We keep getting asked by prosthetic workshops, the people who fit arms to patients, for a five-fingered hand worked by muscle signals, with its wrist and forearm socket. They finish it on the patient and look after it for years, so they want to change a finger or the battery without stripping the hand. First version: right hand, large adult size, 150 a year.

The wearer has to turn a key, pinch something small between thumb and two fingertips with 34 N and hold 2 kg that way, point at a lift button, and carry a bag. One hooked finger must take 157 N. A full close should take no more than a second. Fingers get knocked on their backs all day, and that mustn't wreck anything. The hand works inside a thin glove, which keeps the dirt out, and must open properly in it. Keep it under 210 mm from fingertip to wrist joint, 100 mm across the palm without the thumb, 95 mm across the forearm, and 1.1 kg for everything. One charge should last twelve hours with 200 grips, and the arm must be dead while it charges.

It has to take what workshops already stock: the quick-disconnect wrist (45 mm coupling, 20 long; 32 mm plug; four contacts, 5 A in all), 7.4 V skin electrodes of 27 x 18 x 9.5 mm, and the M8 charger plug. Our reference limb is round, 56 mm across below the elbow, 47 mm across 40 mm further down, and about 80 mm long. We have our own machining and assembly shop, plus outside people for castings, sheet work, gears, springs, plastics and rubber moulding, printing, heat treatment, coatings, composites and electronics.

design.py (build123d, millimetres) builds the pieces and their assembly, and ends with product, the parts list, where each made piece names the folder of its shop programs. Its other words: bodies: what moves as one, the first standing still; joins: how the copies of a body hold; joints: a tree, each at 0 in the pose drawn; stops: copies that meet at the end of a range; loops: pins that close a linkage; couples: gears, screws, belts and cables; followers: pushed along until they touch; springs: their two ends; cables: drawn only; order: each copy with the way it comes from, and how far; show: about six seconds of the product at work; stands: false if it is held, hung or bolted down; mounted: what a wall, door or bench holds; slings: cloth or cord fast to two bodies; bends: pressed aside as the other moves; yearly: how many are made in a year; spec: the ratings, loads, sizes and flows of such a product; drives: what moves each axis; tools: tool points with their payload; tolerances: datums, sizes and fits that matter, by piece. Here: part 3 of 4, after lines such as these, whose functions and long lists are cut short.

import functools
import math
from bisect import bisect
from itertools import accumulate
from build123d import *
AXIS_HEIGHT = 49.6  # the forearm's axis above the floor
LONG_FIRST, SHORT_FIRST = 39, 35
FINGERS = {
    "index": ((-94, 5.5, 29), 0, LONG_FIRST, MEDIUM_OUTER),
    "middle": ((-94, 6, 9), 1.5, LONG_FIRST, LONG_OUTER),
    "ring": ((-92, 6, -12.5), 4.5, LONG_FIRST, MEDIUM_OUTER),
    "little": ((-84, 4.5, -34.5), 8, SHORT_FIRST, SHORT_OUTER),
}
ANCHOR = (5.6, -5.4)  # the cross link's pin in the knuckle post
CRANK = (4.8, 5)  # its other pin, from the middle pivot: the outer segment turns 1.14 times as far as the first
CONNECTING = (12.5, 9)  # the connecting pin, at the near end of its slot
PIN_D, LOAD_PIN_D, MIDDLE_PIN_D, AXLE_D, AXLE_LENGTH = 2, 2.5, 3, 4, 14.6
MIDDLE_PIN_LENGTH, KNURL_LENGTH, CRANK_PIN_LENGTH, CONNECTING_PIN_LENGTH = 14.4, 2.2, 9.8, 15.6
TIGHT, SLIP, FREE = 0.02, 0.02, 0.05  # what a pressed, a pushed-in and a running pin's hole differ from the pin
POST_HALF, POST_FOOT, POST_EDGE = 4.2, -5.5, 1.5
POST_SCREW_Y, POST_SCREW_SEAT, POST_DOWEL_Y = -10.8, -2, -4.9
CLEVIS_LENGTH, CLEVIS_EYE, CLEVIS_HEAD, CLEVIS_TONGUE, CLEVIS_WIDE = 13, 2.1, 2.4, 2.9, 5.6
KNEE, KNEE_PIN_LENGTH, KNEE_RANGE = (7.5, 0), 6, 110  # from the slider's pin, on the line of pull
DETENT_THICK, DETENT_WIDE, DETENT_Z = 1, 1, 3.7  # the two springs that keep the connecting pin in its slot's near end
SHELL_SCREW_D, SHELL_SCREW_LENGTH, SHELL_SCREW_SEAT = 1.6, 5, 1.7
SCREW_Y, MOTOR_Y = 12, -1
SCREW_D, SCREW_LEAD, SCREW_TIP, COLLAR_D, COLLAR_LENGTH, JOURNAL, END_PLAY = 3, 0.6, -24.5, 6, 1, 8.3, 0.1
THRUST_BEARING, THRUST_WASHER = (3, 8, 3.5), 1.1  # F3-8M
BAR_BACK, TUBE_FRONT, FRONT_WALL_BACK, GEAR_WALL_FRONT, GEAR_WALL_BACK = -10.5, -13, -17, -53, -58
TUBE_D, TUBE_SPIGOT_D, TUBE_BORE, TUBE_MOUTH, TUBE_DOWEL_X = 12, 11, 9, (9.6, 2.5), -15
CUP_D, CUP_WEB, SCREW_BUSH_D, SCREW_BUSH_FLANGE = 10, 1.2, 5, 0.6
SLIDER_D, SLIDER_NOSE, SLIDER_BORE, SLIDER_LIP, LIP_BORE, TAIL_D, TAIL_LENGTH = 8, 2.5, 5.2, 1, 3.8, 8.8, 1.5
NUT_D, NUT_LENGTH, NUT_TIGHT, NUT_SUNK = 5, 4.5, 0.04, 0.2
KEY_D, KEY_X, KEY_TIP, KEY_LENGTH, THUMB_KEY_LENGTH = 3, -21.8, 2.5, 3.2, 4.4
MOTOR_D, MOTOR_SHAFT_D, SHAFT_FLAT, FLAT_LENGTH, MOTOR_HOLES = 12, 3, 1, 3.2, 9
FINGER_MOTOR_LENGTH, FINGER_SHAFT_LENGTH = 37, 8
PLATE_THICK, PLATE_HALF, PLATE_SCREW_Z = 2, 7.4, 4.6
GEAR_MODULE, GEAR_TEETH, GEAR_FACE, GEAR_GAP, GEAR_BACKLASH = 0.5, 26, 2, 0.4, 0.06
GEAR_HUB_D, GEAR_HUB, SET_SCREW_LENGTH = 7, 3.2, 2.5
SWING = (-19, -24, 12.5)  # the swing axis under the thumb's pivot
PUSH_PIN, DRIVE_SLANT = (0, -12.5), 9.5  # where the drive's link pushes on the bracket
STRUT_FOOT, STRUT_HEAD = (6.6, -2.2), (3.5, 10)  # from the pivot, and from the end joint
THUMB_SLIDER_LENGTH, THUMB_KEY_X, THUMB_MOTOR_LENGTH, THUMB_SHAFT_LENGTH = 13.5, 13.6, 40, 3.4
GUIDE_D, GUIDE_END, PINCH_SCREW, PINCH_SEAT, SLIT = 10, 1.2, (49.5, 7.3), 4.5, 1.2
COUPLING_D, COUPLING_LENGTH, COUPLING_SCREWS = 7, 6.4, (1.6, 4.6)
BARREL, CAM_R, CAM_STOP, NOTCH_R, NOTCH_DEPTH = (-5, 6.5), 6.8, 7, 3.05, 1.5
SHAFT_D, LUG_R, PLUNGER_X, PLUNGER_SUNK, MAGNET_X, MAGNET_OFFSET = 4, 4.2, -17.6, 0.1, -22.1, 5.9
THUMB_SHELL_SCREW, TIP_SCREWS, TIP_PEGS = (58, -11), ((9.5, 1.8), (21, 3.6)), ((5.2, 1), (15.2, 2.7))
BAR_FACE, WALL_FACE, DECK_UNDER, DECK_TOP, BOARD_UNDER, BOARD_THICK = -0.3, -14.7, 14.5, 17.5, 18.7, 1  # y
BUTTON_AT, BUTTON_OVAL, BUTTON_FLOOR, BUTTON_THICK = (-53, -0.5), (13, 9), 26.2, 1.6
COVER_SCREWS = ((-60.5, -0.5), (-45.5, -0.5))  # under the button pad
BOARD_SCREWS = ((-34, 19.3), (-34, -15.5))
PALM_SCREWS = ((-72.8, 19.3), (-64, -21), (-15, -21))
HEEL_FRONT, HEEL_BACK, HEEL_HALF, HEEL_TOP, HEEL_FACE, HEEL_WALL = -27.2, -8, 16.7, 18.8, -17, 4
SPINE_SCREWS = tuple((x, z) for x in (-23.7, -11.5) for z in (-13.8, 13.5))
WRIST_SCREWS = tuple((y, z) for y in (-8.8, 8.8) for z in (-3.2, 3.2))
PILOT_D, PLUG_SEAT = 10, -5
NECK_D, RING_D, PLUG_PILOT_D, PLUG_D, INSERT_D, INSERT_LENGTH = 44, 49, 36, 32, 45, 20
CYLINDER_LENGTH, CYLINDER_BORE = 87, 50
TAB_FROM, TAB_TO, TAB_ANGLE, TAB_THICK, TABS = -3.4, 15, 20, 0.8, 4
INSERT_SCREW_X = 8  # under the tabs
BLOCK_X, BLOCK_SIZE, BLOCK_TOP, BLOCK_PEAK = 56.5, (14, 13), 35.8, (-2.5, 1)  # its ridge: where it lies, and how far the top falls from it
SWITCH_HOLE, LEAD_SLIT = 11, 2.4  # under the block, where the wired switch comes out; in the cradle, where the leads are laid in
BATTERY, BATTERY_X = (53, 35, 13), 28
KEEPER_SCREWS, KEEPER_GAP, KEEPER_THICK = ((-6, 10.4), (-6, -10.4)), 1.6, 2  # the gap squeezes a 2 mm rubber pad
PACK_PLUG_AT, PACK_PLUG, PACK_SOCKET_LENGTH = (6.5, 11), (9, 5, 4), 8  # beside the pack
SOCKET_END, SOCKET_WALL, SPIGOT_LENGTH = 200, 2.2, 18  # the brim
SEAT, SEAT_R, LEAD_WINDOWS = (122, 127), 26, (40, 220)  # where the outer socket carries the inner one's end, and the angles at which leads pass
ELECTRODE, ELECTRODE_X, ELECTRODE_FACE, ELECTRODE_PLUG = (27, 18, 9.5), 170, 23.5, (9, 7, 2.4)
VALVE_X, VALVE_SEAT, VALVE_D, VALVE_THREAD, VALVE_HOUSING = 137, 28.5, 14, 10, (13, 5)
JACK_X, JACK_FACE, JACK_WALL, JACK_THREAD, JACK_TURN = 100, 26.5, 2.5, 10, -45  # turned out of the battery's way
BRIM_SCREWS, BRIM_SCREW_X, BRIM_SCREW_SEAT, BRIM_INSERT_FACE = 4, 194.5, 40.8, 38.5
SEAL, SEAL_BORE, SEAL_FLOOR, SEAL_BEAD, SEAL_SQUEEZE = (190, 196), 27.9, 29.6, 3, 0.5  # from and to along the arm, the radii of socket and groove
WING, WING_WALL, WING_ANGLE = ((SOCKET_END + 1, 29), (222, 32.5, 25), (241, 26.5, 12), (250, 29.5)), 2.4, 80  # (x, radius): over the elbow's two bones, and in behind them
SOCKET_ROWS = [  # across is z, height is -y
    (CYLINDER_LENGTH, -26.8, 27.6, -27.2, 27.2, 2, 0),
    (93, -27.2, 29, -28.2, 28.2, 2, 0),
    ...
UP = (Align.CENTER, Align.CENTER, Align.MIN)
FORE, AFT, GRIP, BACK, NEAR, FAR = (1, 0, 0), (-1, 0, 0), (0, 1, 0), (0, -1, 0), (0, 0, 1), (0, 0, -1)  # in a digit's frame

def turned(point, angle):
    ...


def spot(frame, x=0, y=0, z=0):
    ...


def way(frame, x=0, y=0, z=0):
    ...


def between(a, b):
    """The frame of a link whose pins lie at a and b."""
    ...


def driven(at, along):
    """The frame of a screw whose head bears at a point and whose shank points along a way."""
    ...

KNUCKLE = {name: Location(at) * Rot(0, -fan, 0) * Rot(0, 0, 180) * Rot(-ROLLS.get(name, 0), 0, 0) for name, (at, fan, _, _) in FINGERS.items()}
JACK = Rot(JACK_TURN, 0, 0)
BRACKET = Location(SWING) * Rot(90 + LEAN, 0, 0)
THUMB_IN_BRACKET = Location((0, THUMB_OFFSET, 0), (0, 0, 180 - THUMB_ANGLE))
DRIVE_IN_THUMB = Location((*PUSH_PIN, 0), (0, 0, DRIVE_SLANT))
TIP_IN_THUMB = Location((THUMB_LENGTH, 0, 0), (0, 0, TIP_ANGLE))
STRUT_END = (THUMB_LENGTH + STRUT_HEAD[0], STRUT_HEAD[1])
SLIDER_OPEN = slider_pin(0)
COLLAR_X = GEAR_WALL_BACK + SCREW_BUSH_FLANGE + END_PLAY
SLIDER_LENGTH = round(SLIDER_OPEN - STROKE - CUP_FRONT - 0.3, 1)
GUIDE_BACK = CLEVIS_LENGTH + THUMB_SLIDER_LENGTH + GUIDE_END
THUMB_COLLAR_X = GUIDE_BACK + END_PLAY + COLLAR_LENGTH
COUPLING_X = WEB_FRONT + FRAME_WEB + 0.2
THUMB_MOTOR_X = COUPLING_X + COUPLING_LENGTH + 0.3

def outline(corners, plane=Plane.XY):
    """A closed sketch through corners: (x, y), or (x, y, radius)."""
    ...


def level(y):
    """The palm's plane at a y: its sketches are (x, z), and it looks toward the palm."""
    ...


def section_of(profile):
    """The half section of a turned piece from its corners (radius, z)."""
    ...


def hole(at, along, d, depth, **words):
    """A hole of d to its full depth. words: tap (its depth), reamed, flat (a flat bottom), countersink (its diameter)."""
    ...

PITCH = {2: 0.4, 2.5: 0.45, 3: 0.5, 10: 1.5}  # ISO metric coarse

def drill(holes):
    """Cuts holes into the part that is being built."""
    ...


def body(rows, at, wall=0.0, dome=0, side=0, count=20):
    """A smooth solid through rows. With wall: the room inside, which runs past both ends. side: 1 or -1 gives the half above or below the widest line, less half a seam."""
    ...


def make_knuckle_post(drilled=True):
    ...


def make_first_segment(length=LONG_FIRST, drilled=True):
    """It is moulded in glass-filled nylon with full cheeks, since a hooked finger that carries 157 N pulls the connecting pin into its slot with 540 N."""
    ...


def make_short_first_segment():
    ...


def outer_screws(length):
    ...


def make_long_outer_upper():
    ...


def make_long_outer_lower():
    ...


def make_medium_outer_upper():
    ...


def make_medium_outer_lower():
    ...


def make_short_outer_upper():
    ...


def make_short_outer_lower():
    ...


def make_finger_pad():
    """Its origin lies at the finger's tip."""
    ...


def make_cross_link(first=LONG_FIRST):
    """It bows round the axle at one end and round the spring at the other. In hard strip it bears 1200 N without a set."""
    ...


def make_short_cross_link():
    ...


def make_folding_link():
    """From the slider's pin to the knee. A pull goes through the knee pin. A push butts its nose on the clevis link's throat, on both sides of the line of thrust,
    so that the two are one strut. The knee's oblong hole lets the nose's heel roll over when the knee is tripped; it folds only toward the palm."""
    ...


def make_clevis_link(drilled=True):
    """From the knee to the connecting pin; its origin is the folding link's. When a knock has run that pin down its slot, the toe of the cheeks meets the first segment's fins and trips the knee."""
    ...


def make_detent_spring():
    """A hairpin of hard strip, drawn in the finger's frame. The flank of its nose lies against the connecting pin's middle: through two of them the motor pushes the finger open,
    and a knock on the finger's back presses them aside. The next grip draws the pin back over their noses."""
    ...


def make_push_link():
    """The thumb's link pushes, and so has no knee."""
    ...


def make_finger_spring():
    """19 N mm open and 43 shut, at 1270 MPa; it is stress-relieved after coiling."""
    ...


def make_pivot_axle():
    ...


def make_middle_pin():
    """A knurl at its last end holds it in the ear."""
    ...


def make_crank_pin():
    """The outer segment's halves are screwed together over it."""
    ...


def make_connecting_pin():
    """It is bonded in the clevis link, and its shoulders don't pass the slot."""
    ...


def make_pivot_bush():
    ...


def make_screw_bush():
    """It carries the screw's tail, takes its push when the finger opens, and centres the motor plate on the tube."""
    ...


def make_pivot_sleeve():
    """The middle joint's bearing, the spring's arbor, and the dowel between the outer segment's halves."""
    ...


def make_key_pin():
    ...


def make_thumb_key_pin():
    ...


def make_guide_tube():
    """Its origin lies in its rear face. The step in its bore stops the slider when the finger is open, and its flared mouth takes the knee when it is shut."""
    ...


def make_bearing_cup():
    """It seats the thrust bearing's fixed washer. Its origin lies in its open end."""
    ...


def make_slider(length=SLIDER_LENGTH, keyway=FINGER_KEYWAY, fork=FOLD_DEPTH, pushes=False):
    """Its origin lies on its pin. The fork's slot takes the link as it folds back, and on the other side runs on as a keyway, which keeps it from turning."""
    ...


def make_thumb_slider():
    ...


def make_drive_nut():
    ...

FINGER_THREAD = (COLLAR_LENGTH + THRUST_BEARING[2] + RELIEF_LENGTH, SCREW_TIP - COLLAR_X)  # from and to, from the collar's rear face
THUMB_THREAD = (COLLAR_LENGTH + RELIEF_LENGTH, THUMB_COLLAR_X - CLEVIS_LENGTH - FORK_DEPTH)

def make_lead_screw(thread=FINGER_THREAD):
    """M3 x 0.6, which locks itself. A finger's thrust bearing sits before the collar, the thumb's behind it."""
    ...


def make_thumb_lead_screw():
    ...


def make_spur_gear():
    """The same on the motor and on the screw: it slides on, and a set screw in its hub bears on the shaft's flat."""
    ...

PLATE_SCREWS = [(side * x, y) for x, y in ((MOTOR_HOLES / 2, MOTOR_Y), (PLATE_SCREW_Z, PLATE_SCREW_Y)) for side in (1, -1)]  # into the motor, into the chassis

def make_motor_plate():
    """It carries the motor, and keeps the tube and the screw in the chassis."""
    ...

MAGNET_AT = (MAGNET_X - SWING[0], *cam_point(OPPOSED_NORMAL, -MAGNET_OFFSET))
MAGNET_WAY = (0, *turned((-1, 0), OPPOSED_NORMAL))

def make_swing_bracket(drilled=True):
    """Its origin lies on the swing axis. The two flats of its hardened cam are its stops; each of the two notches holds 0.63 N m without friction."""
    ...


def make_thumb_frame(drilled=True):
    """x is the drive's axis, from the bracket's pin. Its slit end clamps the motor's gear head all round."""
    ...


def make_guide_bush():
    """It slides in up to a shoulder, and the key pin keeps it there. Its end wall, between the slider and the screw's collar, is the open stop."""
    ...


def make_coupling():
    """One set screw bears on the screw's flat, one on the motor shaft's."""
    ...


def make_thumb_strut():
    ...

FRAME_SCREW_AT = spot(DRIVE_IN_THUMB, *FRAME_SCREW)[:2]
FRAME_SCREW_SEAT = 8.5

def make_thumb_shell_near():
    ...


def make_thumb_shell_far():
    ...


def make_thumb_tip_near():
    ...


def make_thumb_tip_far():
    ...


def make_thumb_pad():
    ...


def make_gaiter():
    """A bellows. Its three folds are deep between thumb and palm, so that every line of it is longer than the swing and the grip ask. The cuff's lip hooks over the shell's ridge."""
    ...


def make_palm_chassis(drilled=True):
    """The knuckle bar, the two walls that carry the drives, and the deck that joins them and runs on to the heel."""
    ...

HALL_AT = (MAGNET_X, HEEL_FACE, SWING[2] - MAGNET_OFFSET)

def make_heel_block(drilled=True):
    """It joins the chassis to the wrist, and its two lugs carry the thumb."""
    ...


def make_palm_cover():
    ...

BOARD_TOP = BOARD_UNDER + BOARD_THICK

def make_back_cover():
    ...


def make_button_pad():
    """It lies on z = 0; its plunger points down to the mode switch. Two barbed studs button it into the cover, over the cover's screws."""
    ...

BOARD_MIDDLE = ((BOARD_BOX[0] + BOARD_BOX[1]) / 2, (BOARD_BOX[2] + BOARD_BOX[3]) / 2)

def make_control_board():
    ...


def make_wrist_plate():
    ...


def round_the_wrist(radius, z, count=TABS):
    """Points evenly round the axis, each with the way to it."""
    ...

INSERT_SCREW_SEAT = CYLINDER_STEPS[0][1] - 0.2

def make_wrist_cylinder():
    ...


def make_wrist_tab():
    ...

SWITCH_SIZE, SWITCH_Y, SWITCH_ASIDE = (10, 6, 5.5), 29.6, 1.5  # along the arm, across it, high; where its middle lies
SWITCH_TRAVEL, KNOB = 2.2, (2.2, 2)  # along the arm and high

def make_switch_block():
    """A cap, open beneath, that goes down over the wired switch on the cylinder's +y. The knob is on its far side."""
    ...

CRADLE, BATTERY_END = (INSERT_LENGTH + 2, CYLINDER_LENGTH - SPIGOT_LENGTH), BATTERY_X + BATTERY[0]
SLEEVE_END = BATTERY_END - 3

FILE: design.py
KEEPER_HALF, KEEPER_SEAT = 3.2, SLEEVE_END + 2


def make_battery_cradle():
    """Two rings on a sleeve, and a pocket for the pack's socket. Rings and pocket are slit, so that the finished harness is laid in from the side."""
    with BuildPart() as cradle:
        with BuildSketch(Plane.XY.offset(BATTERY_X - 1.5)):
            RectangleRounded(BATTERY[1] + 3.2, BATTERY[2] + 3.4, 2)
        extrude(amount=SLEEVE_END - BATTERY_X + 1.5)
        for z, length in ((CRADLE[0], BATTERY_X - CRADLE[0]), (CRADLE[1] - 3, 3)):
            with BuildSketch(Plane.XY.offset(z)):
                Circle(CYLINDER_BORE / 2 - 0.2)
                Circle(CYLINDER_BORE / 2 - 2.6, mode=Mode.SUBTRACT)
                Rectangle(LEAD_SLIT, CYLINDER_BORE, mode=Mode.SUBTRACT)
            extrude(amount=length)
        for z in (BATTERY_X - 1.5, CRADLE[1] - 1.5):
            with BuildSketch(Plane.XY.offset(z)):
                Rectangle(CYLINDER_BORE - 4, 12)
            extrude(amount=1.5)
        with BuildSketch(Plane.XY.offset(SLEEVE_END)):
            with Locations(*KEEPER_SCREWS):
                Circle(KEEPER_HALF)
            with Locations(PACK_PLUG_AT):
                RectangleRounded(PACK_PLUG[0] + 3, PACK_PLUG[1] + 3, 1.5)
        extrude(amount=-PACK_SOCKET_LENGTH - 1.2)
        drill([hole((*at, SLEEVE_END), (0, 0, -1), 1.7, 6, flat=True) for at in KEEPER_SCREWS])
        with Locations((*PACK_PLUG_AT, SLEEVE_END - PACK_SOCKET_LENGTH)):
            Box(PACK_PLUG[0] + 0.3, PACK_PLUG[1] + 0.3, PACK_SOCKET_LENGTH, align=UP, mode=Mode.SUBTRACT)
            Box(PACK_PLUG[0] - 1.5, PACK_PLUG[1] - 2, 4, mode=Mode.SUBTRACT)
            Box(LEAD_SLIT, PACK_PLUG[1], 2 * PACK_SOCKET_LENGTH, align=(Align.CENTER, Align.MIN, Align.CENTER), mode=Mode.SUBTRACT)
        with BuildSketch(Plane.XY.offset(BATTERY_X)):
            RectangleRounded(BATTERY[1] + 0.6, BATTERY[2] + 0.8, 1)
        extrude(amount=60, mode=Mode.SUBTRACT)
    return cradle.part


def make_battery_keeper():
    """A bridge over the pack's end. With the inner socket out and the pack unplugged, two screws free it."""
    (x, y), under = KEEPER_SCREWS[0], BATTERY_END + KEEPER_GAP
    with BuildPart() as keeper:
        with BuildSketch(Plane.XY.offset(SLEEVE_END)):
            with Locations((x, 0)):
                SlotCenterToCenter(2 * y, 2 * KEEPER_HALF, rotation=90)
        extrude(amount=under + KEEPER_THICK - SLEEVE_END)
        with Locations((x, 0, under)):
            Box(10, BATTERY[2] + 1, 10, align=(Align.CENTER, Align.CENTER, Align.MAX), mode=Mode.SUBTRACT)
        drill([h for at in KEEPER_SCREWS for h in (hole((*at, under + KEEPER_THICK), (0, 0, -1), 2.4, 10), hole((*at, under + KEEPER_THICK), (0, 0, -1), 4.5, under + KEEPER_THICK - KEEPER_SEAT, flat=True))])
    return keeper.part


BRIM_R = SOCKET_ROWS[-1][2] - SOCKET_WALL


def round_the_brim(radius):
    """Points evenly round the brim, between the electrodes, each with the way to the axis."""
    return [((BRIM_SCREW_X, *turned((radius, 0), angle)), (0, *turned((-1, 0), angle))) for angle in ((k + 0.5) * 360 / BRIM_SCREWS for k in range(BRIM_SCREWS))]


def make_outer_socket():
    with BuildPart(mode=Mode.PRIVATE) as room:
        add(body(SOCKET_ROWS, Plane.XZ, SOCKET_WALL))
        revolve(outline([(SEAT[0], 35), (SEAT[0], SEAT_R), (SEAT[1], SEAT_R), (SEAT[1] + 1.5, SEAT_R + 1.5), (SEAT[1] + 1.5, 35)]), Axis.X, mode=Mode.SUBTRACT)
    with BuildPart() as socket:
        add(body(SOCKET_ROWS, Plane.XZ))
        add(room.part, mode=Mode.SUBTRACT)
        spigot = CYLINDER_BORE / 2 - 0.2
        revolve(outline([(CRADLE[1], spigot - SOCKET_WALL), (CRADLE[1], spigot - 0.6), (CRADLE[1] + 0.6, spigot), (CYLINDER_LENGTH, spigot), (CYLINDER_LENGTH, 26.2), (CYLINDER_LENGTH + 1, 26.6), (CYLINDER_LENGTH + 3, 26.6),
                         (CYLINDER_LENGTH + 3, spigot - SOCKET_WALL)]), Axis.X)
        with BuildSketch(Plane(JACK * level(JACK_FACE).location)):
            with Locations((JACK_X, 0)):
                Circle(9.5)
        extrude(amount=JACK_WALL)
        drill([hole(spot(JACK, JACK_X, JACK_FACE + 4), way(JACK, y=-1), d, depth, flat=True) for d, depth in ((16, 4), (JACK_THREAD + 0.3, 9))])
        drill([hole((VALVE_X, VALVE_SEAT + 10, 0), (0, -1, 0), VALVE_D + 0.5, 10, flat=True)])
        drill([hole(at, along, d, depth, flat=True) for at, along in round_the_brim(BRIM_SCREW_SEAT + 1) for d, depth in ((6.2, 1), (3.3, 5))])
    return socket.part


def make_inner_socket():
    """Its collar and its brim take the forearm's bending, 70 mm apart.

    Two wings close in above the elbow's bones and carry the arm; suction, behind the seal in its coated wall, keeps the skin on the electrodes."""
    with BuildPart(mode=Mode.PRIVATE) as wing:
        revolve(outline([*WING, *[(x, r + WING_WALL, *bend) for x, r, *bend in WING[::-1]]]), Axis.X)
        spread = [(y, y * math.tan(math.radians(WING_ANGLE / 2))) for y in (20, 40)]
        loft([outline([(SOCKET_END, -half), (WING[-1][0] - 0.5, -half, 0.7 * half), (WING[-1][0] - 0.5, half, 0.7 * half), (SOCKET_END, half)], level(y)) for y, half in spread], mode=Mode.INTERSECT)
    with BuildPart(mode=Mode.PRIVATE) as fittings:
        revolve(outline([(SEAT[0] + 1, 0), (SEAT[0] + 1, SEAT_R - 1), (SEAT[0] + 1.8, SEAT_R - 0.2), (SEAT[1] - 1, SEAT_R - 0.2), (SEAT[1] - 1, 0)]), Axis.X)
        drill([hole((SEAT[0], *turned((SEAT_R - 2, 0), angle)), (1, 0, 0), 7, 5, flat=True) for angle in LEAD_WINDOWS])
        with BuildSketch(level(VALVE_SEAT)):
            with Locations((VALVE_X, 0)):
                Circle(VALVE_HOUSING[0] / 2 + 1.8)
        extrude(amount=12)
        revolve(outline([(120, 0), (120, 16.3), (150, 24.6), (150, 0)]), Axis.X, mode=Mode.SUBTRACT)
    with BuildPart() as socket:
        rim, back = BRIM_R - 0.2, SEAL_FLOOR + 1.8
        revolve(outline([(116, 0), (116, 17, 14), (150, 25.5), (SEAL[0] - 4, 29.3, 3), (SEAL[0] - 1.5, back), (SOCKET_END, back), (SOCKET_END, rim - 1.8), (SEAL[0], rim - 1.8), (SEAL[0], rim - 0.8), (SEAL[0] + 0.8, rim),
                         (SOCKET_END, rim), (SOCKET_END, 41), (SOCKET_END + 3, 41, 2), (SOCKET_END + 3, 29.6, 3), (SEAL[1], SEAL_BORE), (SEAL[1], SEAL_FLOOR), (SEAL[0], SEAL_FLOOR), (SEAL[0], SEAL_BORE),
                         (150, 23.7), (117.8, 15.7, 12.4), (117.8, 0)]), Axis.X)
        for at, along in round_the_brim(rim - 0.8):  # bosses for the inserts
            extrude(outline([(-4, -4, 3.9), (SOCKET_END + 1 - BRIM_SCREW_X, -4), (SOCKET_END + 1 - BRIM_SCREW_X, 4), (-4, 4, 3.9)], Plane(at, FORE, along)), rim - back)
        add([fittings.part, wing.part, mirror(wing.part, Plane.XZ, mode=Mode.PRIVATE)])
        for side in (1, -1):
            with BuildSketch(level(side * 28)):
                with Locations((ELECTRODE_X, 0)):
                    RectangleRounded(ELECTRODE[0] + 3.4, ELECTRODE[1] + 3.4, 4.5)
            extrude(amount=2.4, both=True)
            with BuildSketch(level(side * 28)):
                with Locations((ELECTRODE_X, 0)):
                    RectangleRounded(ELECTRODE[0] + 0.4, ELECTRODE[1] + 0.4, 3.2)
            extrude(amount=8, both=True, mode=Mode.SUBTRACT)
        drill([hole(at, along, 4, 6.5, flat=True) for at, along in round_the_brim(BRIM_R)])
        drill([hole((VALVE_X, VALVE_SEAT, 0), (0, -1, 0), d, depth, flat=True) for d, depth in ((VALVE_HOUSING[0] + 0.3, VALVE_HOUSING[1]), (VALVE_THREAD + 0.5, 11))])
    return socket.part


def make_socket_seal():
    """It springs into the socket's groove, and its bead stands 2 mm into the limb."""
    (low, high), outside = SEAL, SEAL_FLOOR + SEAL_SQUEEZE
    with BuildPart() as seal:
        revolve(section_of([(outside, low), (outside, high), (SEAL_BORE, high), (SEAL_BORE - SEAL_BEAD, (low + high) / 2, 2.4), (SEAL_BORE, low)]), Axis.Z)
    return seal.part


# Bought parts


def make_dowel(d, length):
    """A pin that stands on z = 0."""
    with BuildPart() as dowel:
        Cylinder(d / 2, length, align=UP)
        chamfer(dowel.edges().filter_by(GeomType.CIRCLE), d / 10)
    return dowel.part


def make_screw(d, length, head, key=0, point=0.0):
    """head: its corners (radius, z) from the shank up. key: the hexagon socket across flats, or 0 for a cross recess."""
    top = head[-1][1]
    with BuildPart() as screw:
        tip = [(0.1 * d, -length), (d / 2, point - length)] if point else [(0.38 * d, -length), (d / 2, 0.12 * d - length)]
        revolve(section_of([(0, -length), *tip, *head, (0, top)]), Axis.Z)
        with BuildSketch(Plane.XY.offset(top)):
            if key:
                RegularPolygon(key / 2, 6, major_radius=False)
            else:
                Rectangle(0.9 * d, 0.22 * d)
                Rectangle(0.22 * d, 0.9 * d)
        extrude(amount=-0.4 * d, mode=Mode.SUBTRACT)
    return screw.part


def make_cap_screw(d, length):
    r = {2: 1.9, 2.5: 2.25, 3: 2.75}[d]  # ISO 4762
    return make_screw(d, length, [(d / 2, 0), (r, 0), (r, 0.9 * d), (r - 0.1 * d, d)], d - 0.5)


def make_button_screw(d, length):
    r, high = {2.5: (2.35, 1.4), 3: (2.85, 1.65)}[d]  # ISO 7380
    return make_screw(d, length, [(d / 2, 0), (r, 0), (r, 0.15 * high), (0.91 * r, 0.4 * high), (0.7 * r, 0.75 * high), (0.42 * r, high)], d - 1)


def make_pan_screw(d, length, r, high, point=0.0):
    return make_screw(d, length, [(d / 2, 0), (r, 0), (r, 0.45 * high), (0.85 * r, 0.8 * high), (0.6 * r, high)], point=point)


def make_countersunk_screw(d, length):
    return make_screw(d, length, [(d / 2, -0.62 * d), (1.12 * d, 0)], 0.62 * d)  # ISO 10642


def make_set_screw():
    return make_screw(2, SET_SCREW_LENGTH, [(1, 0)], 0.9)  # ISO 4026


def make_socket_nut():
    with BuildPart() as nut:
        with BuildSketch():
            RegularPolygon(6, 6, major_radius=False)
            Circle(JACK_THREAD / 2, mode=Mode.SUBTRACT)
        extrude(amount=2.5)
    return nut.part


def make_ring(bore, outside, low, high):
    with BuildPart() as ring:
        revolve(section_of([(bore / 2, low), (outside / 2, low), (outside / 2, high), (bore / 2, high)]), Axis.Z)
    return ring.part


def make_thrust_bearing_outer():
    """The fixed washer."""
    bore, outside, width = THRUST_BEARING
    return make_ring(bore + 0.2, outside, width - THRUST_WASHER, width)


def make_thrust_bearing_inner():
    """The shaft's washer, with the caged balls."""
    bore, outside, width = THRUST_BEARING
    with BuildPart() as ring:
        add(make_ring(bore, outside - 0.2, 0, THRUST_WASHER))
        add(make_ring(bore + 0.8, outside - 0.8, THRUST_WASHER, width - THRUST_WASHER))
    return ring.part


def make_gear_motor(length, holes):
    """12 mm coreless motor with planetary head and encoder; its face lies on z = 0."""
    r = MOTOR_D / 2
    with BuildPart() as motor:
        revolve(section_of([(1.55, 0), (r - 0.2, 0), (r, -0.2), (r, -13), (r - 0.2, -13.2), (r, -13.4), (r, 3.4 - length), (r - 0.3, 3.2 - length), (r - 0.3, 0.4 - length), (r - 0.7, -length), (0, -length), (0, -6), (1.55, -6)]), Axis.Z)
        drill([hole((side * MOTOR_HOLES / 2, 0, 0), (0, 0, -1), 2, 4.5, flat=True) for side in holes])
    return motor.part


def make_motor_shaft(length):
    """Its flat looks toward +y."""
    with BuildPart() as shaft:
        with Locations((0, 0, -5.95)):
            add(make_dowel(MOTOR_SHAFT_D, length + 5.95))
        with Locations((0, SHAFT_FLAT, 1)):
            Box(MOTOR_SHAFT_D, 1, length, align=(Align.CENTER, Align.MIN, Align.MIN), mode=Mode.SUBTRACT)
    return shaft.part


BALL_PLUNGER_D = 10  # thread, M
BALL_PLUNGER_L = 19  # body length, without the nose
BALL_PLUNGER_NOSE = 6  # ball diameter
BALL_PLUNGER_S = 2  # stroke; the nose stands out as far
BALL_PLUNGER_SLOT = 1.6  # screwdriver slot's width
BALL_PLUNGER_DEEP = 2  # depth of the slot


def make_ball_plunger_body():
    r = BALL_PLUNGER_NOSE / 2
    lip = 0.12 * r
    mouth = math.sqrt(r * r - max(0, r - BALL_PLUNGER_S - lip) ** 2) + 0.02
    with BuildPart() as body:
        with Locations((0, 0, -BALL_PLUNGER_L / 2)):
            Cylinder(BALL_PLUNGER_D / 2, BALL_PLUNGER_L)
        chamfer(body.edges().filter_by(GeomType.CIRCLE), 0.08 * BALL_PLUNGER_D)
        with Locations((0, 0, -lip / 2)):
            Cylinder(mouth, lip, mode=Mode.SUBTRACT)  # rolled in, keeps the ball
        with Locations((0, 0, -lip - 0.3 * BALL_PLUNGER_L)):
            Cylinder(r + 0.05, 0.6 * BALL_PLUNGER_L, mode=Mode.SUBTRACT)  # room for the spring
        with Locations((0, 0, BALL_PLUNGER_DEEP / 2 - BALL_PLUNGER_L)):
            Box(2 * BALL_PLUNGER_D, BALL_PLUNGER_SLOT, BALL_PLUNGER_DEEP, mode=Mode.SUBTRACT)
    return body.part


def make_ball_plunger_ball():
    with BuildPart() as ball:
        with Locations((0, 0, BALL_PLUNGER_S - BALL_PLUNGER_NOSE / 2)):
            Sphere(BALL_PLUNGER_NOSE / 2)
    return ball.part


PLUNGER_PRELOAD = BALL_PLUNGER_S - PLUNGER_SUNK - (CAM_STOP - CAM_R + NOTCH_DEPTH)
COAX_D, COAX_X, PLUG_END = 12, 3, 16


def make_wrist_plug():
    """The hand's half of the quick-release wrist; the groove takes the coupling's balls."""
    r = PLUG_D / 2
    with BuildPart() as plug:
        revolve(section_of([(3.5, PLUG_SEAT), (PLUG_PILOT_D / 2, PLUG_SEAT), (PLUG_PILOT_D / 2, -0.1), (r, -0.1), (r, 11.5), (r - 1.2, 11.5), (r - 1.2, 14), (r, 14), (r, PLUG_END),
                            (COAX_D / 2, PLUG_END), (COAX_D / 2, COAX_X), (3.5, COAX_X)]), Axis.Z)
        drill([hole((*at, PLUG_SEAT), (0, 0, 1), 3, 8, flat=True) for at in WRIST_SCREWS])
    return plug.part


def make_wrist_coupling():
    r = PLUG_D / 2 + 0.04
    with BuildPart() as coupling:
        revolve(section_of([(r, 0), (INSERT_D / 2, 0), (INSERT_D / 2, INSERT_LENGTH), (6.5, INSERT_LENGTH), (6.5, PLUG_END + 0.3), (r, PLUG_END + 0.3), (r, 13.95), (r - 1.1, 13.95), (r - 1.1, 11.55), (r, 11.55)]), Axis.Z)
        drill([hole(at, along, 2.5, 6.1, flat=True) for at, along in round_the_wrist(INSERT_D / 2, INSERT_SCREW_X)])
    return coupling.part


def make_coaxial_socket():
    """Its sleeve leads the cores through the wrist plate."""
    with BuildPart() as socket:
        revolve(section_of([(0, COAX_X), (2.6, COAX_X), (2.6, HEEL_BACK - 2.5), (3.4, HEEL_BACK - 2.5), (3.4, COAX_X), (COAX_D / 2, COAX_X), (COAX_D / 2, PLUG_END), (2.5, PLUG_END), (2.5, COAX_X + 2), (0, COAX_X + 2)]), Axis.Z)
    return socket.part


def make_coaxial_plug():
    with BuildPart() as plug:
        revolve(section_of([(0, COAX_X + 3), (2.45, COAX_X + 3), (2.45, PLUG_END + 0.3), (6.5, PLUG_END + 0.3), (6.5, INSERT_LENGTH), (8, INSERT_LENGTH), (8, INSERT_LENGTH + 2), (0, INSERT_LENGTH + 2)]), Axis.Z)
    return plug.part


def make_battery():
    with BuildPart() as battery:
        with BuildSketch(Plane.XY.offset(BATTERY_X)):
            RectangleRounded(*BATTERY[1:], 1.5)
        extrude(amount=BATTERY[0])
    return battery.part


def make_power_switch():
    with BuildPart() as switch:
        Box(SWITCH_SIZE[1], SWITCH_SIZE[2], SWITCH_SIZE[0])
        with Locations((1.5, 0, 0)):
            Box(2.1, 3.1, 6 + SWITCH_TRAVEL, mode=Mode.SUBTRACT)
        with Locations((3, 0, 0)):
            Box(2, 2.1, 2.4 + SWITCH_TRAVEL, mode=Mode.SUBTRACT)
    return switch.part


def make_switch_knob():
    with BuildPart() as knob:
        with Locations((1.5, 0, -SWITCH_TRAVEL / 2)):
            Box(2, 3, 6)
        with Locations((4.5, 0, -SWITCH_TRAVEL / 2)):
            Box(4, KNOB[1], KNOB[0])
    return knob.part


def make_rubber_foot():
    with BuildPart() as foot:
        Cone(2.5, 3, 2, align=(Align.CENTER, Align.CENTER, Align.MAX))
    return foot.part


JACK_CONTACTS, JACK_TAIL = [turned((0, -1.7), 120 * k) for k in range(3)], 10


def make_charging_socket():
    """M8 A, with three sunken contacts. Its flange lies behind the wall, on z = 0."""
    r = JACK_THREAD / 2
    with BuildPart() as socket:
        revolve(section_of([(0, -7), (r, -7), (r, -2), (6.5, -2), (6.5, 0), (r, 0), (r, 7.6), (r - 0.4, 8), (4, 8), (4, 1), (2.7, 1), (2.7, 7.5), (0, 7.5)]), Axis.Z)
        with BuildSketch(Plane.XY.offset(-JACK_TAIL)):  # solder cups
            with Locations(*JACK_CONTACTS):
                Circle(0.7)
        extrude(amount=JACK_TAIL - 7)
        drill([hole((*at, 7.5), (0, 0, -1), 1.05, 7, flat=True) for at in JACK_CONTACTS])
    return socket.part


def plug_tongue(size, depth, mode=Mode.ADD):
    """The part of a plug that goes into its socket, under z = 0; a cut corner keys it, and it is a little wider than the socket."""
    x, y = size[0] / 2 - 0.8 + TIGHT * (mode == Mode.ADD), size[1] / 2 - 0.8
    extrude(outline([(-x, -y), (x, -y), (x, y - 1), (x - 1, y), (-x, y)]), -depth, mode=mode)


def make_plug(size, depth):
    with BuildPart() as plug:
        Box(*size, align=UP)
        plug_tongue(size, depth)
    return plug.part


def make_pack_socket():
    with BuildPart() as socket:
        Box(*PACK_PLUG[:2], PACK_SOCKET_LENGTH, align=(Align.CENTER, Align.CENTER, Align.MAX))
        plug_tongue(PACK_PLUG, 5.2, Mode.SUBTRACT)
    return socket.part


def make_electrode():
    """Its three contacts face -z, and its back, with the socket for its lead, lies on z = 0."""
    with BuildPart() as electrode:
        with BuildSketch():
            RectangleRounded(*ELECTRODE[:2], 3)
        extrude(amount=0.5 - ELECTRODE[2])
        with BuildSketch(Plane.XY.offset(-ELECTRODE[2])):
            with GridLocations(9, 0, 3, 1):
                Rectangle(4, 12)
        extrude(amount=0.5)
        plug_tongue(ELECTRODE_PLUG, 3.2, Mode.SUBTRACT)
    return electrode.part


def make_suction_valve():
    """It lets air out through its head, outside the forearm, and its button lets air in. Its sealing shoulder lies on z = 0."""
    r, stem = VALVE_D / 2, VALVE_THREAD / 2
    with BuildPart() as valve:
        revolve(section_of([(1.5, -VALVE_HOUSING[1]), (stem - 0.8, -VALVE_HOUSING[1]), (stem, 0.8 - VALVE_HOUSING[1]), (stem, 0), (r, 0), (r, 8), (r - 0.8, 8.8), (4, 8.8), (4, 10), (3.4, 10.6), (0, 10.6), (0, 8), (1.5, 8)]), Axis.Z)
        drill([hole((0, r, 6.8), (0, -1, 0), 1.6, VALVE_D)])
    return valve.part


# Places

WRIST = Pos(0, 0, AXIS_HEIGHT)
ARM = WRIST * Plane.YZ.location
AHEAD, ASTERN, FLIPPED = Rot(0, 90, 0), Rot(0, -90, 0), Rot(180, 0, 0)  # a turned piece's z along a digit, against it, and against its pivot
ROOTS = [WRIST * frame for frame in KNUCKLE.values()]
FIRSTS, OUTERS = [size[2] for size in FINGERS.values()], [size[3] for size in FINGERS.values()]
MIDDLES = [root * Pos(first, 0, 0) for root, first in zip(ROOTS, FIRSTS)]
SWUNG = WRIST * BRACKET
THUMB = SWUNG * THUMB_IN_BRACKET
DRIVE, TIP = THUMB * DRIVE_IN_THUMB, THUMB * TIP_IN_THUMB
AXLES = [*ROOTS, THUMB, TIP]
SIDES = (Location(), FLIPPED)
SLIDERS = [root * Pos(SLIDER_OPEN, SCREW_Y, 0) for root in ROOTS] + [DRIVE * Pos(CLEVIS_LENGTH, 0, 0) * Rot(0, 180, 0)]
CLEVISES = [root * between((SLIDER_OPEN, SCREW_Y), CONNECTING) for root in ROOTS]
SCREWS = [root * Pos(COLLAR_X, SCREW_Y, 0) * AHEAD for root in ROOTS] + [DRIVE * Pos(THUMB_COLLAR_X, 0, 0) * ASTERN * Rot(0, 0, 180)]
BEARINGS = [screw * Pos(0, 0, COLLAR_LENGTH) for screw in SCREWS[:4]] + [SCREWS[4] * FLIPPED]
TUBES = [root * Pos(GEAR_WALL_BACK, SCREW_Y, 0) * AHEAD for root in ROOTS]
MOTORS = [root * Pos(GEAR_WALL_BACK, MOTOR_Y, 0) * ASTERN for root in ROOTS]
MOTOR_SHAFTS = [motor * Rot(0, 0, -90) for motor in MOTORS]
GEARS = [frame * Pos(0, 0, PLATE_THICK + GEAR_GAP) for frame in [root * Pos(GEAR_WALL_BACK, SCREW_Y, 0) * ASTERN for root in ROOTS] + MOTOR_SHAFTS]
PLATES = [root * Pos(GEAR_WALL_BACK, 0, 0) * AHEAD for root in ROOTS]
THUMB_MOTOR = DRIVE * Pos(THUMB_MOTOR_X, 0, 0) * ASTERN * Rot(0, 0, 180)
PLUNGER = WRIST * Pos(PLUNGER_X, HEEL_FACE + PLUNGER_SUNK, SWING[2]) * Rot(90, 0, 0)
ELECTRODES = [WRIST * Pos(ELECTRODE_X, side * (ELECTRODE_FACE + ELECTRODE[2]), 0) * Rot(-90 * side, 0, 0) for side in (1, -1)]
CHARGING = WRIST * JACK * Pos(JACK_X, JACK_FACE - JACK_WALL, 0) * Rot(-90, 0, 0)
PACK = ARM * Pos(*PACK_PLUG_AT, SLEEVE_END)
SWITCH = ARM * Pos(SWITCH_ASIDE, SWITCH_Y, BLOCK_X)
BACKWARD, PALMWARD = (0, 1, 0), (0, -1, 0)
VALVE = WRIST * driven((VALVE_X, VALVE_SEAT, 0), PALMWARD)


def through(frame, at, length):
    """The place of a pin that lies evenly across a digit."""
    return frame * Pos(*at, -length / 2)


def from_the_back(at, y):
    return WRIST * driven((at[0], y, at[1]), PALMWARD)


if __name__ == "__main__":
    post, first, cross_link, spring, pad = make_knuckle_post(), make_first_segment(), make_cross_link(), make_finger_spring(), make_finger_pad()
    medium_upper, medium_lower, axle, clevis = make_medium_outer_upper(), make_medium_outer_lower(), make_pivot_axle(), make_clevis_link()
    detent_spring = make_detent_spring()
    tube, slider, nut, lead_screw, gear, plate = make_guide_tube(), make_slider(), make_drive_nut(), make_lead_screw(), make_spur_gear(), make_motor_plate()
    motor, shaft, cup, screw_bush = make_gear_motor(FINGER_MOTOR_LENGTH, (1, -1)), make_motor_shaft(FINGER_SHAFT_LENGTH), make_bearing_cup(), make_screw_bush()
    pivot_bush, pivot_sleeve, thrust_outer, thrust_inner = make_pivot_bush(), make_pivot_sleeve(), make_thrust_bearing_outer(), make_thrust_bearing_inner()
    dowel, link_pin, roller, middle_pin, key_pin = make_dowel(PIN_D, 6), make_dowel(PIN_D, 8), make_dowel(PIN_D, 7.8), make_middle_pin(), make_key_pin()
    crank_pin, connecting_pin, folding_link, knee_pin = make_crank_pin(), make_connecting_pin(), make_folding_link(), make_dowel(PIN_D, KNEE_PIN_LENGTH)
    button_screw, brim_screw, pan_screw, set_screw = make_button_screw(2.5, 4), make_button_screw(3, 6), make_pan_screw(2, 5, 2, 1.6), make_set_screw()
    shell_screw, palm_screw, plate_screw = make_pan_screw(SHELL_SCREW_D, SHELL_SCREW_LENGTH, 1.5, 1.3, 1.3), make_pan_screw(2.2, 6.5, 2.1, 1.8, 1.8), make_countersunk_screw(2, 6)
    post_screw, wrist_screw, flush_screw, cover_screw = make_cap_screw(2.5, 8), make_cap_screw(3, 14), make_countersunk_screw(2.5, 8), make_countersunk_screw(2, 12)
    tab, electrode, electrode_plug, insert = make_wrist_tab(), make_electrode(), make_plug(ELECTRODE_PLUG, 3), make_ring(3, 4, -4, 0)
    assembly = Compound(children=[
        WRIST * make_outer_socket(),  # Outer socket-1
        WRIST * make_inner_socket(),  # Inner socket-1
        ARM * make_socket_seal(),  # Socket seal-1
        *[frame * electrode for frame in ELECTRODES],  # Electrode
        *[frame * electrode_plug for frame in ELECTRODES],  # Electrode plug
        VALVE * make_ring(VALVE_THREAD, VALVE_HOUSING[0], -VALVE_HOUSING[1], 0),  # Valve housing-1
        VALVE * make_suction_valve(),  # Suction valve-1
        CHARGING * make_charging_socket(),  # Charging socket-1
        CHARGING * Pos(0, 0, JACK_WALL) * make_socket_nut(),  # Socket nut-1
        *[WRIST * driven(*place) * insert for place in round_the_brim(BRIM_INSERT_FACE)],  # Brim insert
        *[WRIST * driven(*place) * brim_screw for place in round_the_brim(BRIM_SCREW_SEAT)],  # Brim screw
        ARM * make_wrist_cylinder(),  # Wrist cylinder-1

        *[ARM * Rot(0, 0, k * 360 / TABS) * tab for k in range(TABS)],  # Wrist tab
        ARM * make_switch_block(),  # Switch block-1
        SWITCH * make_power_switch(),  # Power switch-1
        SWITCH * make_switch_knob(),  # Switch knob-1
        ARM * make_battery_cradle(),  # Battery cradle-1
        ARM * make_battery(),  # Battery-1
        PACK * make_pack_socket(),  # Pack socket-1
        PACK * make_plug(PACK_PLUG, 5),  # Pack plug-1
        ARM * make_battery_keeper(),  # Battery keeper-1
        ARM * Pos(KEEPER_SCREWS[0][0], 0, BATTERY_END + KEEPER_GAP) * make_rubber_foot(),  # Keeper pad-1
        *[ARM * Pos(*at, KEEPER_SEAT) * palm_screw for at in KEEPER_SCREWS],  # Keeper screw
        ARM * make_wrist_coupling(),  # Wrist coupling-1
        ARM * make_wrist_plug(),  # Wrist plug-1
        ARM * make_coaxial_plug(),  # Coaxial plug-1
        ARM * make_coaxial_socket(),  # Coaxial socket-1
        *[ARM * driven(*place) * flush_screw for place in round_the_wrist(INSERT_SCREW_SEAT, INSERT_SCREW_X)],  # Coupling screw
        ARM * make_wrist_plate(),  # Wrist plate-1
        WRIST * make_heel_block(),  # Heel block-1
        *[WRIST * driven((HEEL_BACK - HEEL_WALL, *at), (1, 0, 0)) * wrist_screw for at in WRIST_SCREWS],  # Wrist screw
        WRIST * make_palm_chassis(),  # Palm chassis-1
        *[from_the_back(at, DECK_TOP) * flush_screw for at in SPINE_SCREWS],  # Chassis screw
        WRIST * make_palm_cover(),  # Palm cover-1
        *[from_the_back(at, DECK_TOP - 1) * palm_screw for at in PALM_SCREWS],  # Palm screw
        WRIST * make_gaiter(),  # Thumb gaiter-1
        WRIST * Pos(BOARD_MIDDLE[0], BOARD_UNDER, BOARD_MIDDLE[1]) * Rot(-90, 0, 0) * make_control_board(),  # Control board-1
        *[from_the_back(at, BOARD_TOP) * pan_screw for at in BOARD_SCREWS],  # Board screw
        WRIST * make_back_cover(),  # Back cover-1
        *[from_the_back(at, BUTTON_FLOOR - 0.05) * cover_screw for at in COVER_SCREWS],  # Cover screw
        WRIST * Pos(BUTTON_AT[0], BUTTON_FLOOR, BUTTON_AT[1]) * Rot(-90, 0, 0) * make_button_pad(),  # Button pad-1
        *[root * post for root in ROOTS],  # Knuckle post
        *[root * driven((POST_SCREW_SEAT, POST_SCREW_Y, 0), AFT) * post_screw for root in ROOTS],  # Post screw
        *[root * Pos(POST_FOOT - 3, POST_DOWEL_Y, 0) * AHEAD * dowel for root in ROOTS],  # Post dowel
        *[frame * side * Pos(0, 0, POST_HALF) * pivot_bush for frame in AXLES[:5] for side in SIDES],  # Pivot bush
        *[frame * axle for frame in AXLES],  # Pivot axle
        *[frame * side * Pos(0, 0, AXLE_LENGTH / 2) * button_screw for frame in AXLES for side in SIDES],  # Axle screw
        *[root * first for root in ROOTS[:3]],  # Finger first segment
        ROOTS[3] * make_short_first_segment(),  # Little finger first segment-1
        *[MIDDLES[k] * medium_upper for k in (0, 2)],  # Finger outer upper
        *[MIDDLES[k] * medium_lower for k in (0, 2)],  # Finger outer lower
        MIDDLES[1] * make_long_outer_upper(),  # Middle finger outer upper-1
        MIDDLES[1] * make_long_outer_lower(),  # Middle finger outer lower-1
        MIDDLES[3] * make_short_outer_upper(),  # Little finger outer upper-1
        MIDDLES[3] * make_short_outer_lower(),  # Little finger outer lower-1
        *[middle * Pos(outer, 0, 0) * pad for middle, outer in zip(MIDDLES, OUTERS)],  # Finger pad
        *[middle * Pos(*at, SHELL_SCREW_SEAT) * shell_screw for middle, outer in zip(MIDDLES, OUTERS) for at in outer_screws(outer)],  # Shell screw
        *[frame * Pos(*at, SHELL_SCREW_SEAT) * shell_screw for frame, at in ((TIP, TIP_SCREWS[0]), (TIP, TIP_SCREWS[1]), (THUMB, THUMB_SHELL_SCREW))],  # Shell screw
        *[root * between(ANCHOR, (LONG_FIRST + CRANK[0], CRANK[1])) * cross_link for root in ROOTS[:3]],  # Cross link
        ROOTS[3] * between(ANCHOR, (SHORT_FIRST + CRANK[0], CRANK[1])) * make_short_cross_link(),  # Short cross link-1
        *[through(root, ANCHOR, 8) * link_pin for root in ROOTS],  # Anchor pin
        *[middle * Pos(*CRANK, 0) * crank_pin for middle in MIDDLES],  # Crank pin
        *[middle * pivot_sleeve for middle in MIDDLES],  # Pivot sleeve
        *[through(middle, (0, 0), MIDDLE_PIN_LENGTH) * middle_pin for middle in MIDDLES],  # Middle pin
        *[middle * spring for middle in MIDDLES],  # Finger spring
        *[root * Pos(0, 0, side * DETENT_Z) * detent_spring for root in ROOTS for side in (1, -1)],  # Detent spring
        *[frame * folding_link for frame in CLEVISES],  # Folding link
        *[frame * clevis for frame in CLEVISES],  # Clevis link
        *[through(frame, KNEE, KNEE_PIN_LENGTH) * knee_pin for frame in CLEVISES],  # Knee pin
        *[root * Pos(*CONNECTING, 0) * connecting_pin for root in ROOTS],  # Connecting pin
        SLIDERS[4] * make_push_link(),  # Push link-1
        *[through(frame, (0, 0), 7.8) * roller for frame in SLIDERS],  # Slider pin
        *[frame * AHEAD * slider for frame in SLIDERS[:4]],  # Slider
        *[frame * AHEAD * Pos(0, 0, SLIDER_LIP - SLIDER_LENGTH) * nut for frame in SLIDERS[:4]],  # Drive nut
        SLIDERS[4] * AHEAD * Pos(0, 0, NUT_SUNK + NUT_LENGTH - THUMB_SLIDER_LENGTH) * FLIPPED * nut,  # Drive nut-5
        *[frame * tube for frame in TUBES],  # Guide tube
        *[root * Pos(TUBE_DOWEL_X, SCREW_Y - SLIDER_D / 2 - 0.3, 0) * Rot(90, 0, 0) * dowel for root in ROOTS],  # Tube dowel
        *[frame * Pos(0, 0, SCREW_BUSH_FLANGE) * cup for frame in TUBES],  # Bearing cup
        *[frame * screw_bush for frame in TUBES],  # Screw bush
        *[root * Pos(KEY_X, SCREW_Y - KEY_TIP, 0) * Rot(90, 0, 0) * key_pin for root in ROOTS],  # Key pin
        *[frame * lead_screw for frame in SCREWS[:4]],  # Lead screw
        *[frame * thrust_outer for frame in BEARINGS],  # Thrust bearing outer
        *[frame * thrust_inner for frame in BEARINGS],  # Thrust bearing inner
        *[frame * gear for frame in GEARS],  # Spur gear
        *[frame * driven((0, SHAFT_FLAT + SET_SCREW_LENGTH, GEAR_FACE + GEAR_HUB / 2), (0, -1, 0)) * set_screw for frame in GEARS],  # Set screw
        *[frame * motor for frame in MOTORS],  # Finger motor
        *[frame * shaft for frame in MOTOR_SHAFTS],  # Finger motor shaft
        *[frame * plate for frame in PLATES],  # Motor plate
        *[frame * driven((*at, 0.06 - PLATE_THICK), (0, 0, 1)) * plate_screw for frame in PLATES for at in PLATE_SCREWS[:2]],  # Motor screw
        *[frame * driven((*at, 0.06 - PLATE_THICK), (0, 0, 1)) * plate_screw for frame in PLATES for at in PLATE_SCREWS[2:]],  # Plate screw
        SWUNG * make_swing_bracket(),  # Swing bracket-1
        WRIST * Pos(HEEL_BACK, *SWING[1:]) * ASTERN * make_dowel(SHAFT_D, 20),  # Swing shaft-1
        PLUNGER * make_ball_plunger_body(),  # Detent plunger-1
        PLUNGER * Pos(0, 0, -PLUNGER_PRELOAD) * make_ball_plunger_ball(),  # Detent ball-1
        SWUNG * Plane(MAGNET_AT, z_dir=MAGNET_WAY).location * Pos(0, 0, 0.1) * make_dowel(2, 1),  # Swing magnet-1
        WRIST * Pos(*HALL_AT) * Rot(-90, 0, 0) * make_dowel(3, 6),  # Hall switch-1
        DRIVE * make_thumb_frame(),  # Thumb frame-1
        DRIVE * Pos(GUIDE_BACK, 0, 0) * ASTERN * make_guide_bush(),  # Guide bush-1
        DRIVE * Pos(THUMB_KEY_X, -KEY_TIP, 0) * Rot(90, 0, 0) * make_thumb_key_pin(),  # Thumb key pin-1
        SLIDERS[4] * AHEAD * make_thumb_slider(),  # Thumb slider-1
        SCREWS[4] * make_thumb_lead_screw(),  # Thumb lead screw-1
        DRIVE * Pos(COUPLING_X, 0, 0) * AHEAD * make_coupling(),  # Coupling-1
        *[DRIVE * driven((COUPLING_X + x, -SHAFT_FLAT - SET_SCREW_LENGTH, 0), (0, 1, 0)) * set_screw for x in COUPLING_SCREWS],  # Set screw
        DRIVE * Pos(*PINCH_SCREW, PINCH_SEAT) * make_cap_screw(2, 10),  # Pinch screw-1
        THUMB_MOTOR * make_gear_motor(THUMB_MOTOR_LENGTH, ()),  # Thumb motor-1
        THUMB_MOTOR * make_motor_shaft(THUMB_SHAFT_LENGTH),  # Thumb motor shaft-1
        THUMB * make_thumb_strut(),  # Thumb strut-1
        *[through(THUMB, at, 8) * link_pin for at in (STRUT_FOOT, STRUT_END)],  # Thumb pin
        through(THUMB, PUSH_PIN, 7.8) * make_dowel(LOAD_PIN_D, 7.8),  # Push pin-1
        THUMB * make_thumb_shell_near(),  # Thumb shell near-1
        THUMB * make_thumb_shell_far(),  # Thumb shell far-1
        *[THUMB * Pos(*FRAME_SCREW_AT, 0) * side * Pos(0, 0, FRAME_SCREW_SEAT) * pan_screw for side in SIDES],  # Frame screw
        TIP * make_thumb_tip_near(),  # Thumb tip near-1
        TIP * make_thumb_tip_far(),  # Thumb tip far-1
        TIP * make_thumb_pad(),  # Thumb pad-1
    ])


# The product

SHELL, RUBBER, DARK_METAL = "#232a3c plastic", "#1a1e2b rubber", "#20242f anodised aluminium"
LIGHT_ALLOY, HARD_ALLOY, STAINLESS = "aluminium 6061-T6", "aluminium 7075-T6", "stainless steel 303"
FINGER_MOTOR = "coreless planetary gear motor 12 mm, 7.4 V 5 W, 2 ohm, 5.3:1, 0.02 N m at 2400 rpm and 0.9 A, 0.062 N m peak at 2.6 A, suppressed, with Hall encoder"
THUMB_GEAR_MOTOR = "coreless planetary gear motor 12 mm, 7.4 V 5 W, 2 ohm, 16:1, 0.054 N m at 795 rpm and 0.9 A, 0.08 N m at 1.3 A, suppressed, with Hall encoder"
WRIST_UNIT, COAXIAL_UNIT = "quick-disconnect prosthetic wrist with ratchet, 1.5 N m", "coaxial wrist connector, slip ring with 4 rings, 5 A"
SWITCH_UNIT, PLUNGER_UNIT = "miniature slide switch, double-pole changeover, 12 V 5 A", "ball plunger M10 x 19, slot, steel, heavy spring, 57 to 104 N"
THRUST_UNIT = "thrust ball bearing F3-8M, 3 x 8 x 3.5, C 990 N, C0 590 N"


def made(name, material, finish, **words):
    return {name: {"folder": name.lower().replace(" ", "_"), "material": material, "finish": finish, **words}}


def unit(bought, material, finish, grams, **words):
    return {"bought": bought, "material": material, "finish": finish, "grams": grams, **words}


def thread(d, start, end, male=False, pitch=None):
    return {"male": male, "d": d, "pitch": pitch or PITCH[d], "from": start, "to": end}


def screw_threads(span, male=True):
    return [thread(SCREW_D, *[(0, 0, z) for z in span], male, SCREW_LEAD)]


PIECES = {
    **{key: value for name in ("Outer socket", "Battery cradle", "Battery keeper", "Switch block", "Palm cover", "Back cover",
                               "Finger outer upper", "Finger outer lower", "Middle finger outer upper", "Middle finger outer lower", "Little finger outer upper", "Little finger outer lower",
                               "Thumb shell near", "Thumb shell far", "Thumb tip near", "Thumb tip far") for key, value in made(name, "PA12", SHELL).items()},
    **made("Inner socket", "PA12", "#d8d4cc plastic"),
    **made("Socket seal", "silicone", "#d8d4cc rubber"),
    **{key: value for name in ("Finger first segment", "Little finger first segment") for key, value in made(name, "PA6-GF30", SHELL).items()},
    **made("Wrist tab", "PA12", "#b9cdf0 plastic"),
    **made("Thumb gaiter", "rubber EPDM", RUBBER),
    **made("Finger pad", "rubber EPDM", RUBBER),
    **made("Thumb pad", "rubber EPDM", RUBBER),
    **made("Button pad", "rubber EPDM", "#343a48 rubber"),
    **made("Wrist cylinder", LIGHT_ALLOY, "#12141c anodised aluminium"),
    **made("Wrist plate", LIGHT_ALLOY, "aluminium"),
    **made("Heel block", LIGHT_ALLOY, "aluminium"),
    **made("Palm chassis", HARD_ALLOY, DARK_METAL),
    **made("Knuckle post", HARD_ALLOY, "#3a4152 anodised aluminium"),
    **made("Swing bracket", "stainless steel 420", "stainless steel"),
    **made("Thumb frame", HARD_ALLOY, "aluminium"),
    **made("Guide tube", HARD_ALLOY, DARK_METAL),
    **made("Motor plate", HARD_ALLOY, "aluminium"),
    **made("Slider", STAINLESS, "stainless steel"),
    **made("Thumb slider", STAINLESS, "stainless steel"),
    **made("Pivot axle", STAINLESS, "stainless steel"),
    **made("Middle pin", STAINLESS, "stainless steel"),
    **made("Key pin", "phosphor bronze", "bronze"),
    **made("Thumb key pin", "phosphor bronze", "bronze"),
    **made("Coupling", STAINLESS, "stainless steel"),
    **made("Bearing cup", STAINLESS, "stainless steel"),
    **made("Lead screw", STAINLESS, "stainless steel", threads=screw_threads(FINGER_THREAD)),
    **made("Thumb lead screw", STAINLESS, "stainless steel", threads=screw_threads(THUMB_THREAD)),
    **made("Drive nut", "phosphor bronze", "bronze", threads=screw_threads((0, NUT_LENGTH), False)),
    **{key: value for name in ("Guide bush", "Screw bush", "Pivot bush", "Pivot sleeve") for key, value in made(name, "phosphor bronze", "bronze").items()},
    **{key: value for name in ("Spur gear", "Folding link", "Clevis link", "Push link") for key, value in made(name, "brass C360", "brass").items()},
    **made("Crank pin", "stainless steel 420", "stainless steel"),
    **made("Connecting pin", "stainless steel 420", "stainless steel"),
    **made("Cross link", "stainless spring steel 301", "blackened steel"),
    **made("Short cross link", "stainless spring steel 301", "blackened steel"),
    **made("Thumb strut", "stainless steel 304", "stainless steel"),
    **made("Finger spring", "stainless spring steel 301", "stainless steel", flexible=True),
    **made("Control board", "FR4", "green"),
    **made("Detent spring", "stainless spring steel 301", "stainless steel"),
    # The axle, post, motor, plate, pinch and set screws and the detent plunger go in with thread lock. Pins, bushes, screws, sliders and gears run in PTFE grease.
    **{name: {"bought": size, "finish": "stainless steel"} for name, size in {
        "Axle screw": "ISO7380 M2.5x4", "Post screw": "ISO4762 M2.5x8", "Wrist screw": "ISO4762 M3x14", "Chassis screw": "ISO10642 M2.5x8", "Coupling screw": "ISO10642 M2.5x8",
        "Cover screw": "ISO10642 M2x12", "Board screw": "ISO7045 M2x5", "Motor screw": "ISO10642 M2x6", "Plate screw": "ISO10642 M2x6", "Frame screw": "ISO7045 M2x5", "Set screw": "ISO4026 M2x2.5",
        "Shell screw": "TAPPING 1.6x5", "Palm screw": "TAPPING 2.2x6.5", "Keeper screw": "TAPPING 2.2x6.5", "Brim screw": "ISO7380 M3x6", "Pinch screw": "ISO4762 M2x10",
        "Post dowel": "ISO2338 2x6", "Tube dowel": "ISO2338 2x6", "Swing shaft": "ISO2338 4x20", "Swing magnet": "MAGNET 2x1"}.items()},
    **{name: unit("hardened dowel pin 2 m6 x 8, stainless C1, ISO 8734", "stainless steel 420", "stainless steel", 0.2) for name in ("Anchor pin", "Thumb pin")},
    **{name: unit(f"needle roller {d} x {length}, DIN 5402, hardened stainless", "stainless steel 420", "stainless steel", grams) for name, d, length, grams in (
        ("Slider pin", PIN_D, 7.8, 0.2), ("Push pin", LOAD_PIN_D, 7.8, 0.3))},
    # With the knee pin pressed out and the post screw out, the finger comes off.
    "Knee pin": unit("hardened dowel pin 2 m6 x 6, stainless C1, ISO 8734", "stainless steel 420", "stainless steel", 0.15),
    "Brim insert": {"bought": "INSERT M3x4", "finish": "brass"},
    "Keeper pad": {"bought": "FOOT 6x2", "finish": "black rubber"},
    "Thrust bearing outer": unit(THRUST_UNIT, "hardened steel", "hardened steel", 0.3),
    "Thrust bearing inner": unit(THRUST_UNIT, "hardened steel", "hardened steel", 0.5),
    "Finger motor": unit(FINGER_MOTOR, "steel", "steel", 19, threads=[thread(2, (side * MOTOR_HOLES / 2, 0, 0), (side * MOTOR_HOLES / 2, 0, -4.5)) for side in (1, -1)]),
    "Finger motor shaft": unit(FINGER_MOTOR, "steel", "steel", 0.8),
    "Thumb motor": unit(THUMB_GEAR_MOTOR, "steel", "steel", 21),
    "Thumb motor shaft": unit(THUMB_GEAR_MOTOR, "steel", "steel", 0.6),
    "Detent plunger": unit(PLUNGER_UNIT, "mild steel", "blackened steel", 8.89, threads=[thread(BALL_PLUNGER_D, (0, 0, -BALL_PLUNGER_L), (0, 0, 0), True)]),
    "Detent ball": unit(PLUNGER_UNIT, "hardened steel", "hardened steel", 0.883),
    "Hall switch": unit("Hall switch in a 3 mm barrel, 3.3 V, with lead", "plastic", "black plastic", 0.2),
    "Wrist plug": unit(WRIST_UNIT, "aluminium", "aluminium", 38, threads=[thread(3, (*at, PLUG_SEAT), (*at, PLUG_SEAT + 8)) for at in WRIST_SCREWS]),
    "Wrist coupling": unit(WRIST_UNIT, "aluminium", "aluminium", 45, threads=[thread(2.5, at, tuple(p + 6.1 * q for p, q in zip(at, along))) for at, along in round_the_wrist(INSERT_D / 2, INSERT_SCREW_X)]),
    "Coaxial socket": unit(COAXIAL_UNIT, "plastic", "black plastic", 2.5),
    "Coaxial plug": unit(COAXIAL_UNIT, "plastic", "black plastic", 3),
    "Battery": unit("lithium polymer pack 2S 7.4 V 1.3 Ah, with protection board, 7 A fuse and thermistor", "plastic", "#2f5fb0 plastic", 56),
    "Pack plug": unit("keyed cable plug, 3 poles, friction lock, 7 A", "plastic", "white plastic", 0.4),
    "Pack socket": unit("keyed cable socket, 3 poles, friction lock, 7 A", "plastic", "white plastic", 0.4),
    "Charging socket": unit("circular connector M8 A, 3 pins, panel, rear mount, 60 V, 3 A", "brass, nickel plated", "nickel", 5.65, threads=[thread(JACK_THREAD, (0, 0, 0), (0, 0, 8), True, 0.75)]),
    "Socket nut": unit("panel nut M10 x 0.75, 12 across flats", "brass, nickel plated", "nickel", 1, threads=[thread(JACK_THREAD, (0, 0, 0), (0, 0, 2.5), pitch=0.75)]),
    "Power switch": unit(SWITCH_UNIT, "plastic", "black plastic", 1),
    "Switch knob": unit(SWITCH_UNIT, "plastic", "black plastic", 0.1),
    "Electrode": unit("myoelectric electrode 27 x 18 x 9.5, 7.4 V, with amplifier", "plastic", "#c9b8a0 plastic", 4.5),
    "Electrode plug": unit("keyed electrode plug, 3 poles, friction lock", "plastic", "#c9b8a0 plastic", 0.2),
    "Valve housing": unit("bond-in housing for a prosthetic socket's valve, M10, 13 x 5", "plastic", "black plastic", 0.4, threads=[thread(VALVE_THREAD, (0, 0, 0), (0, 0, -VALVE_HOUSING[1]))]),
    "Suction valve": unit("one-way expulsion valve for prosthetic sockets with release button and seal, M10", "plastic", "black plastic", 2.5, threads=[thread(VALVE_THREAD, (0, 0, -VALVE_HOUSING[1]), (0, 0, 0), True)]),
}

NAMES = list(FINGERS)
FIRST_OF = ["Finger first segment-1", "Finger first segment-2", "Finger first segment-3", "Little finger first segment-1"]
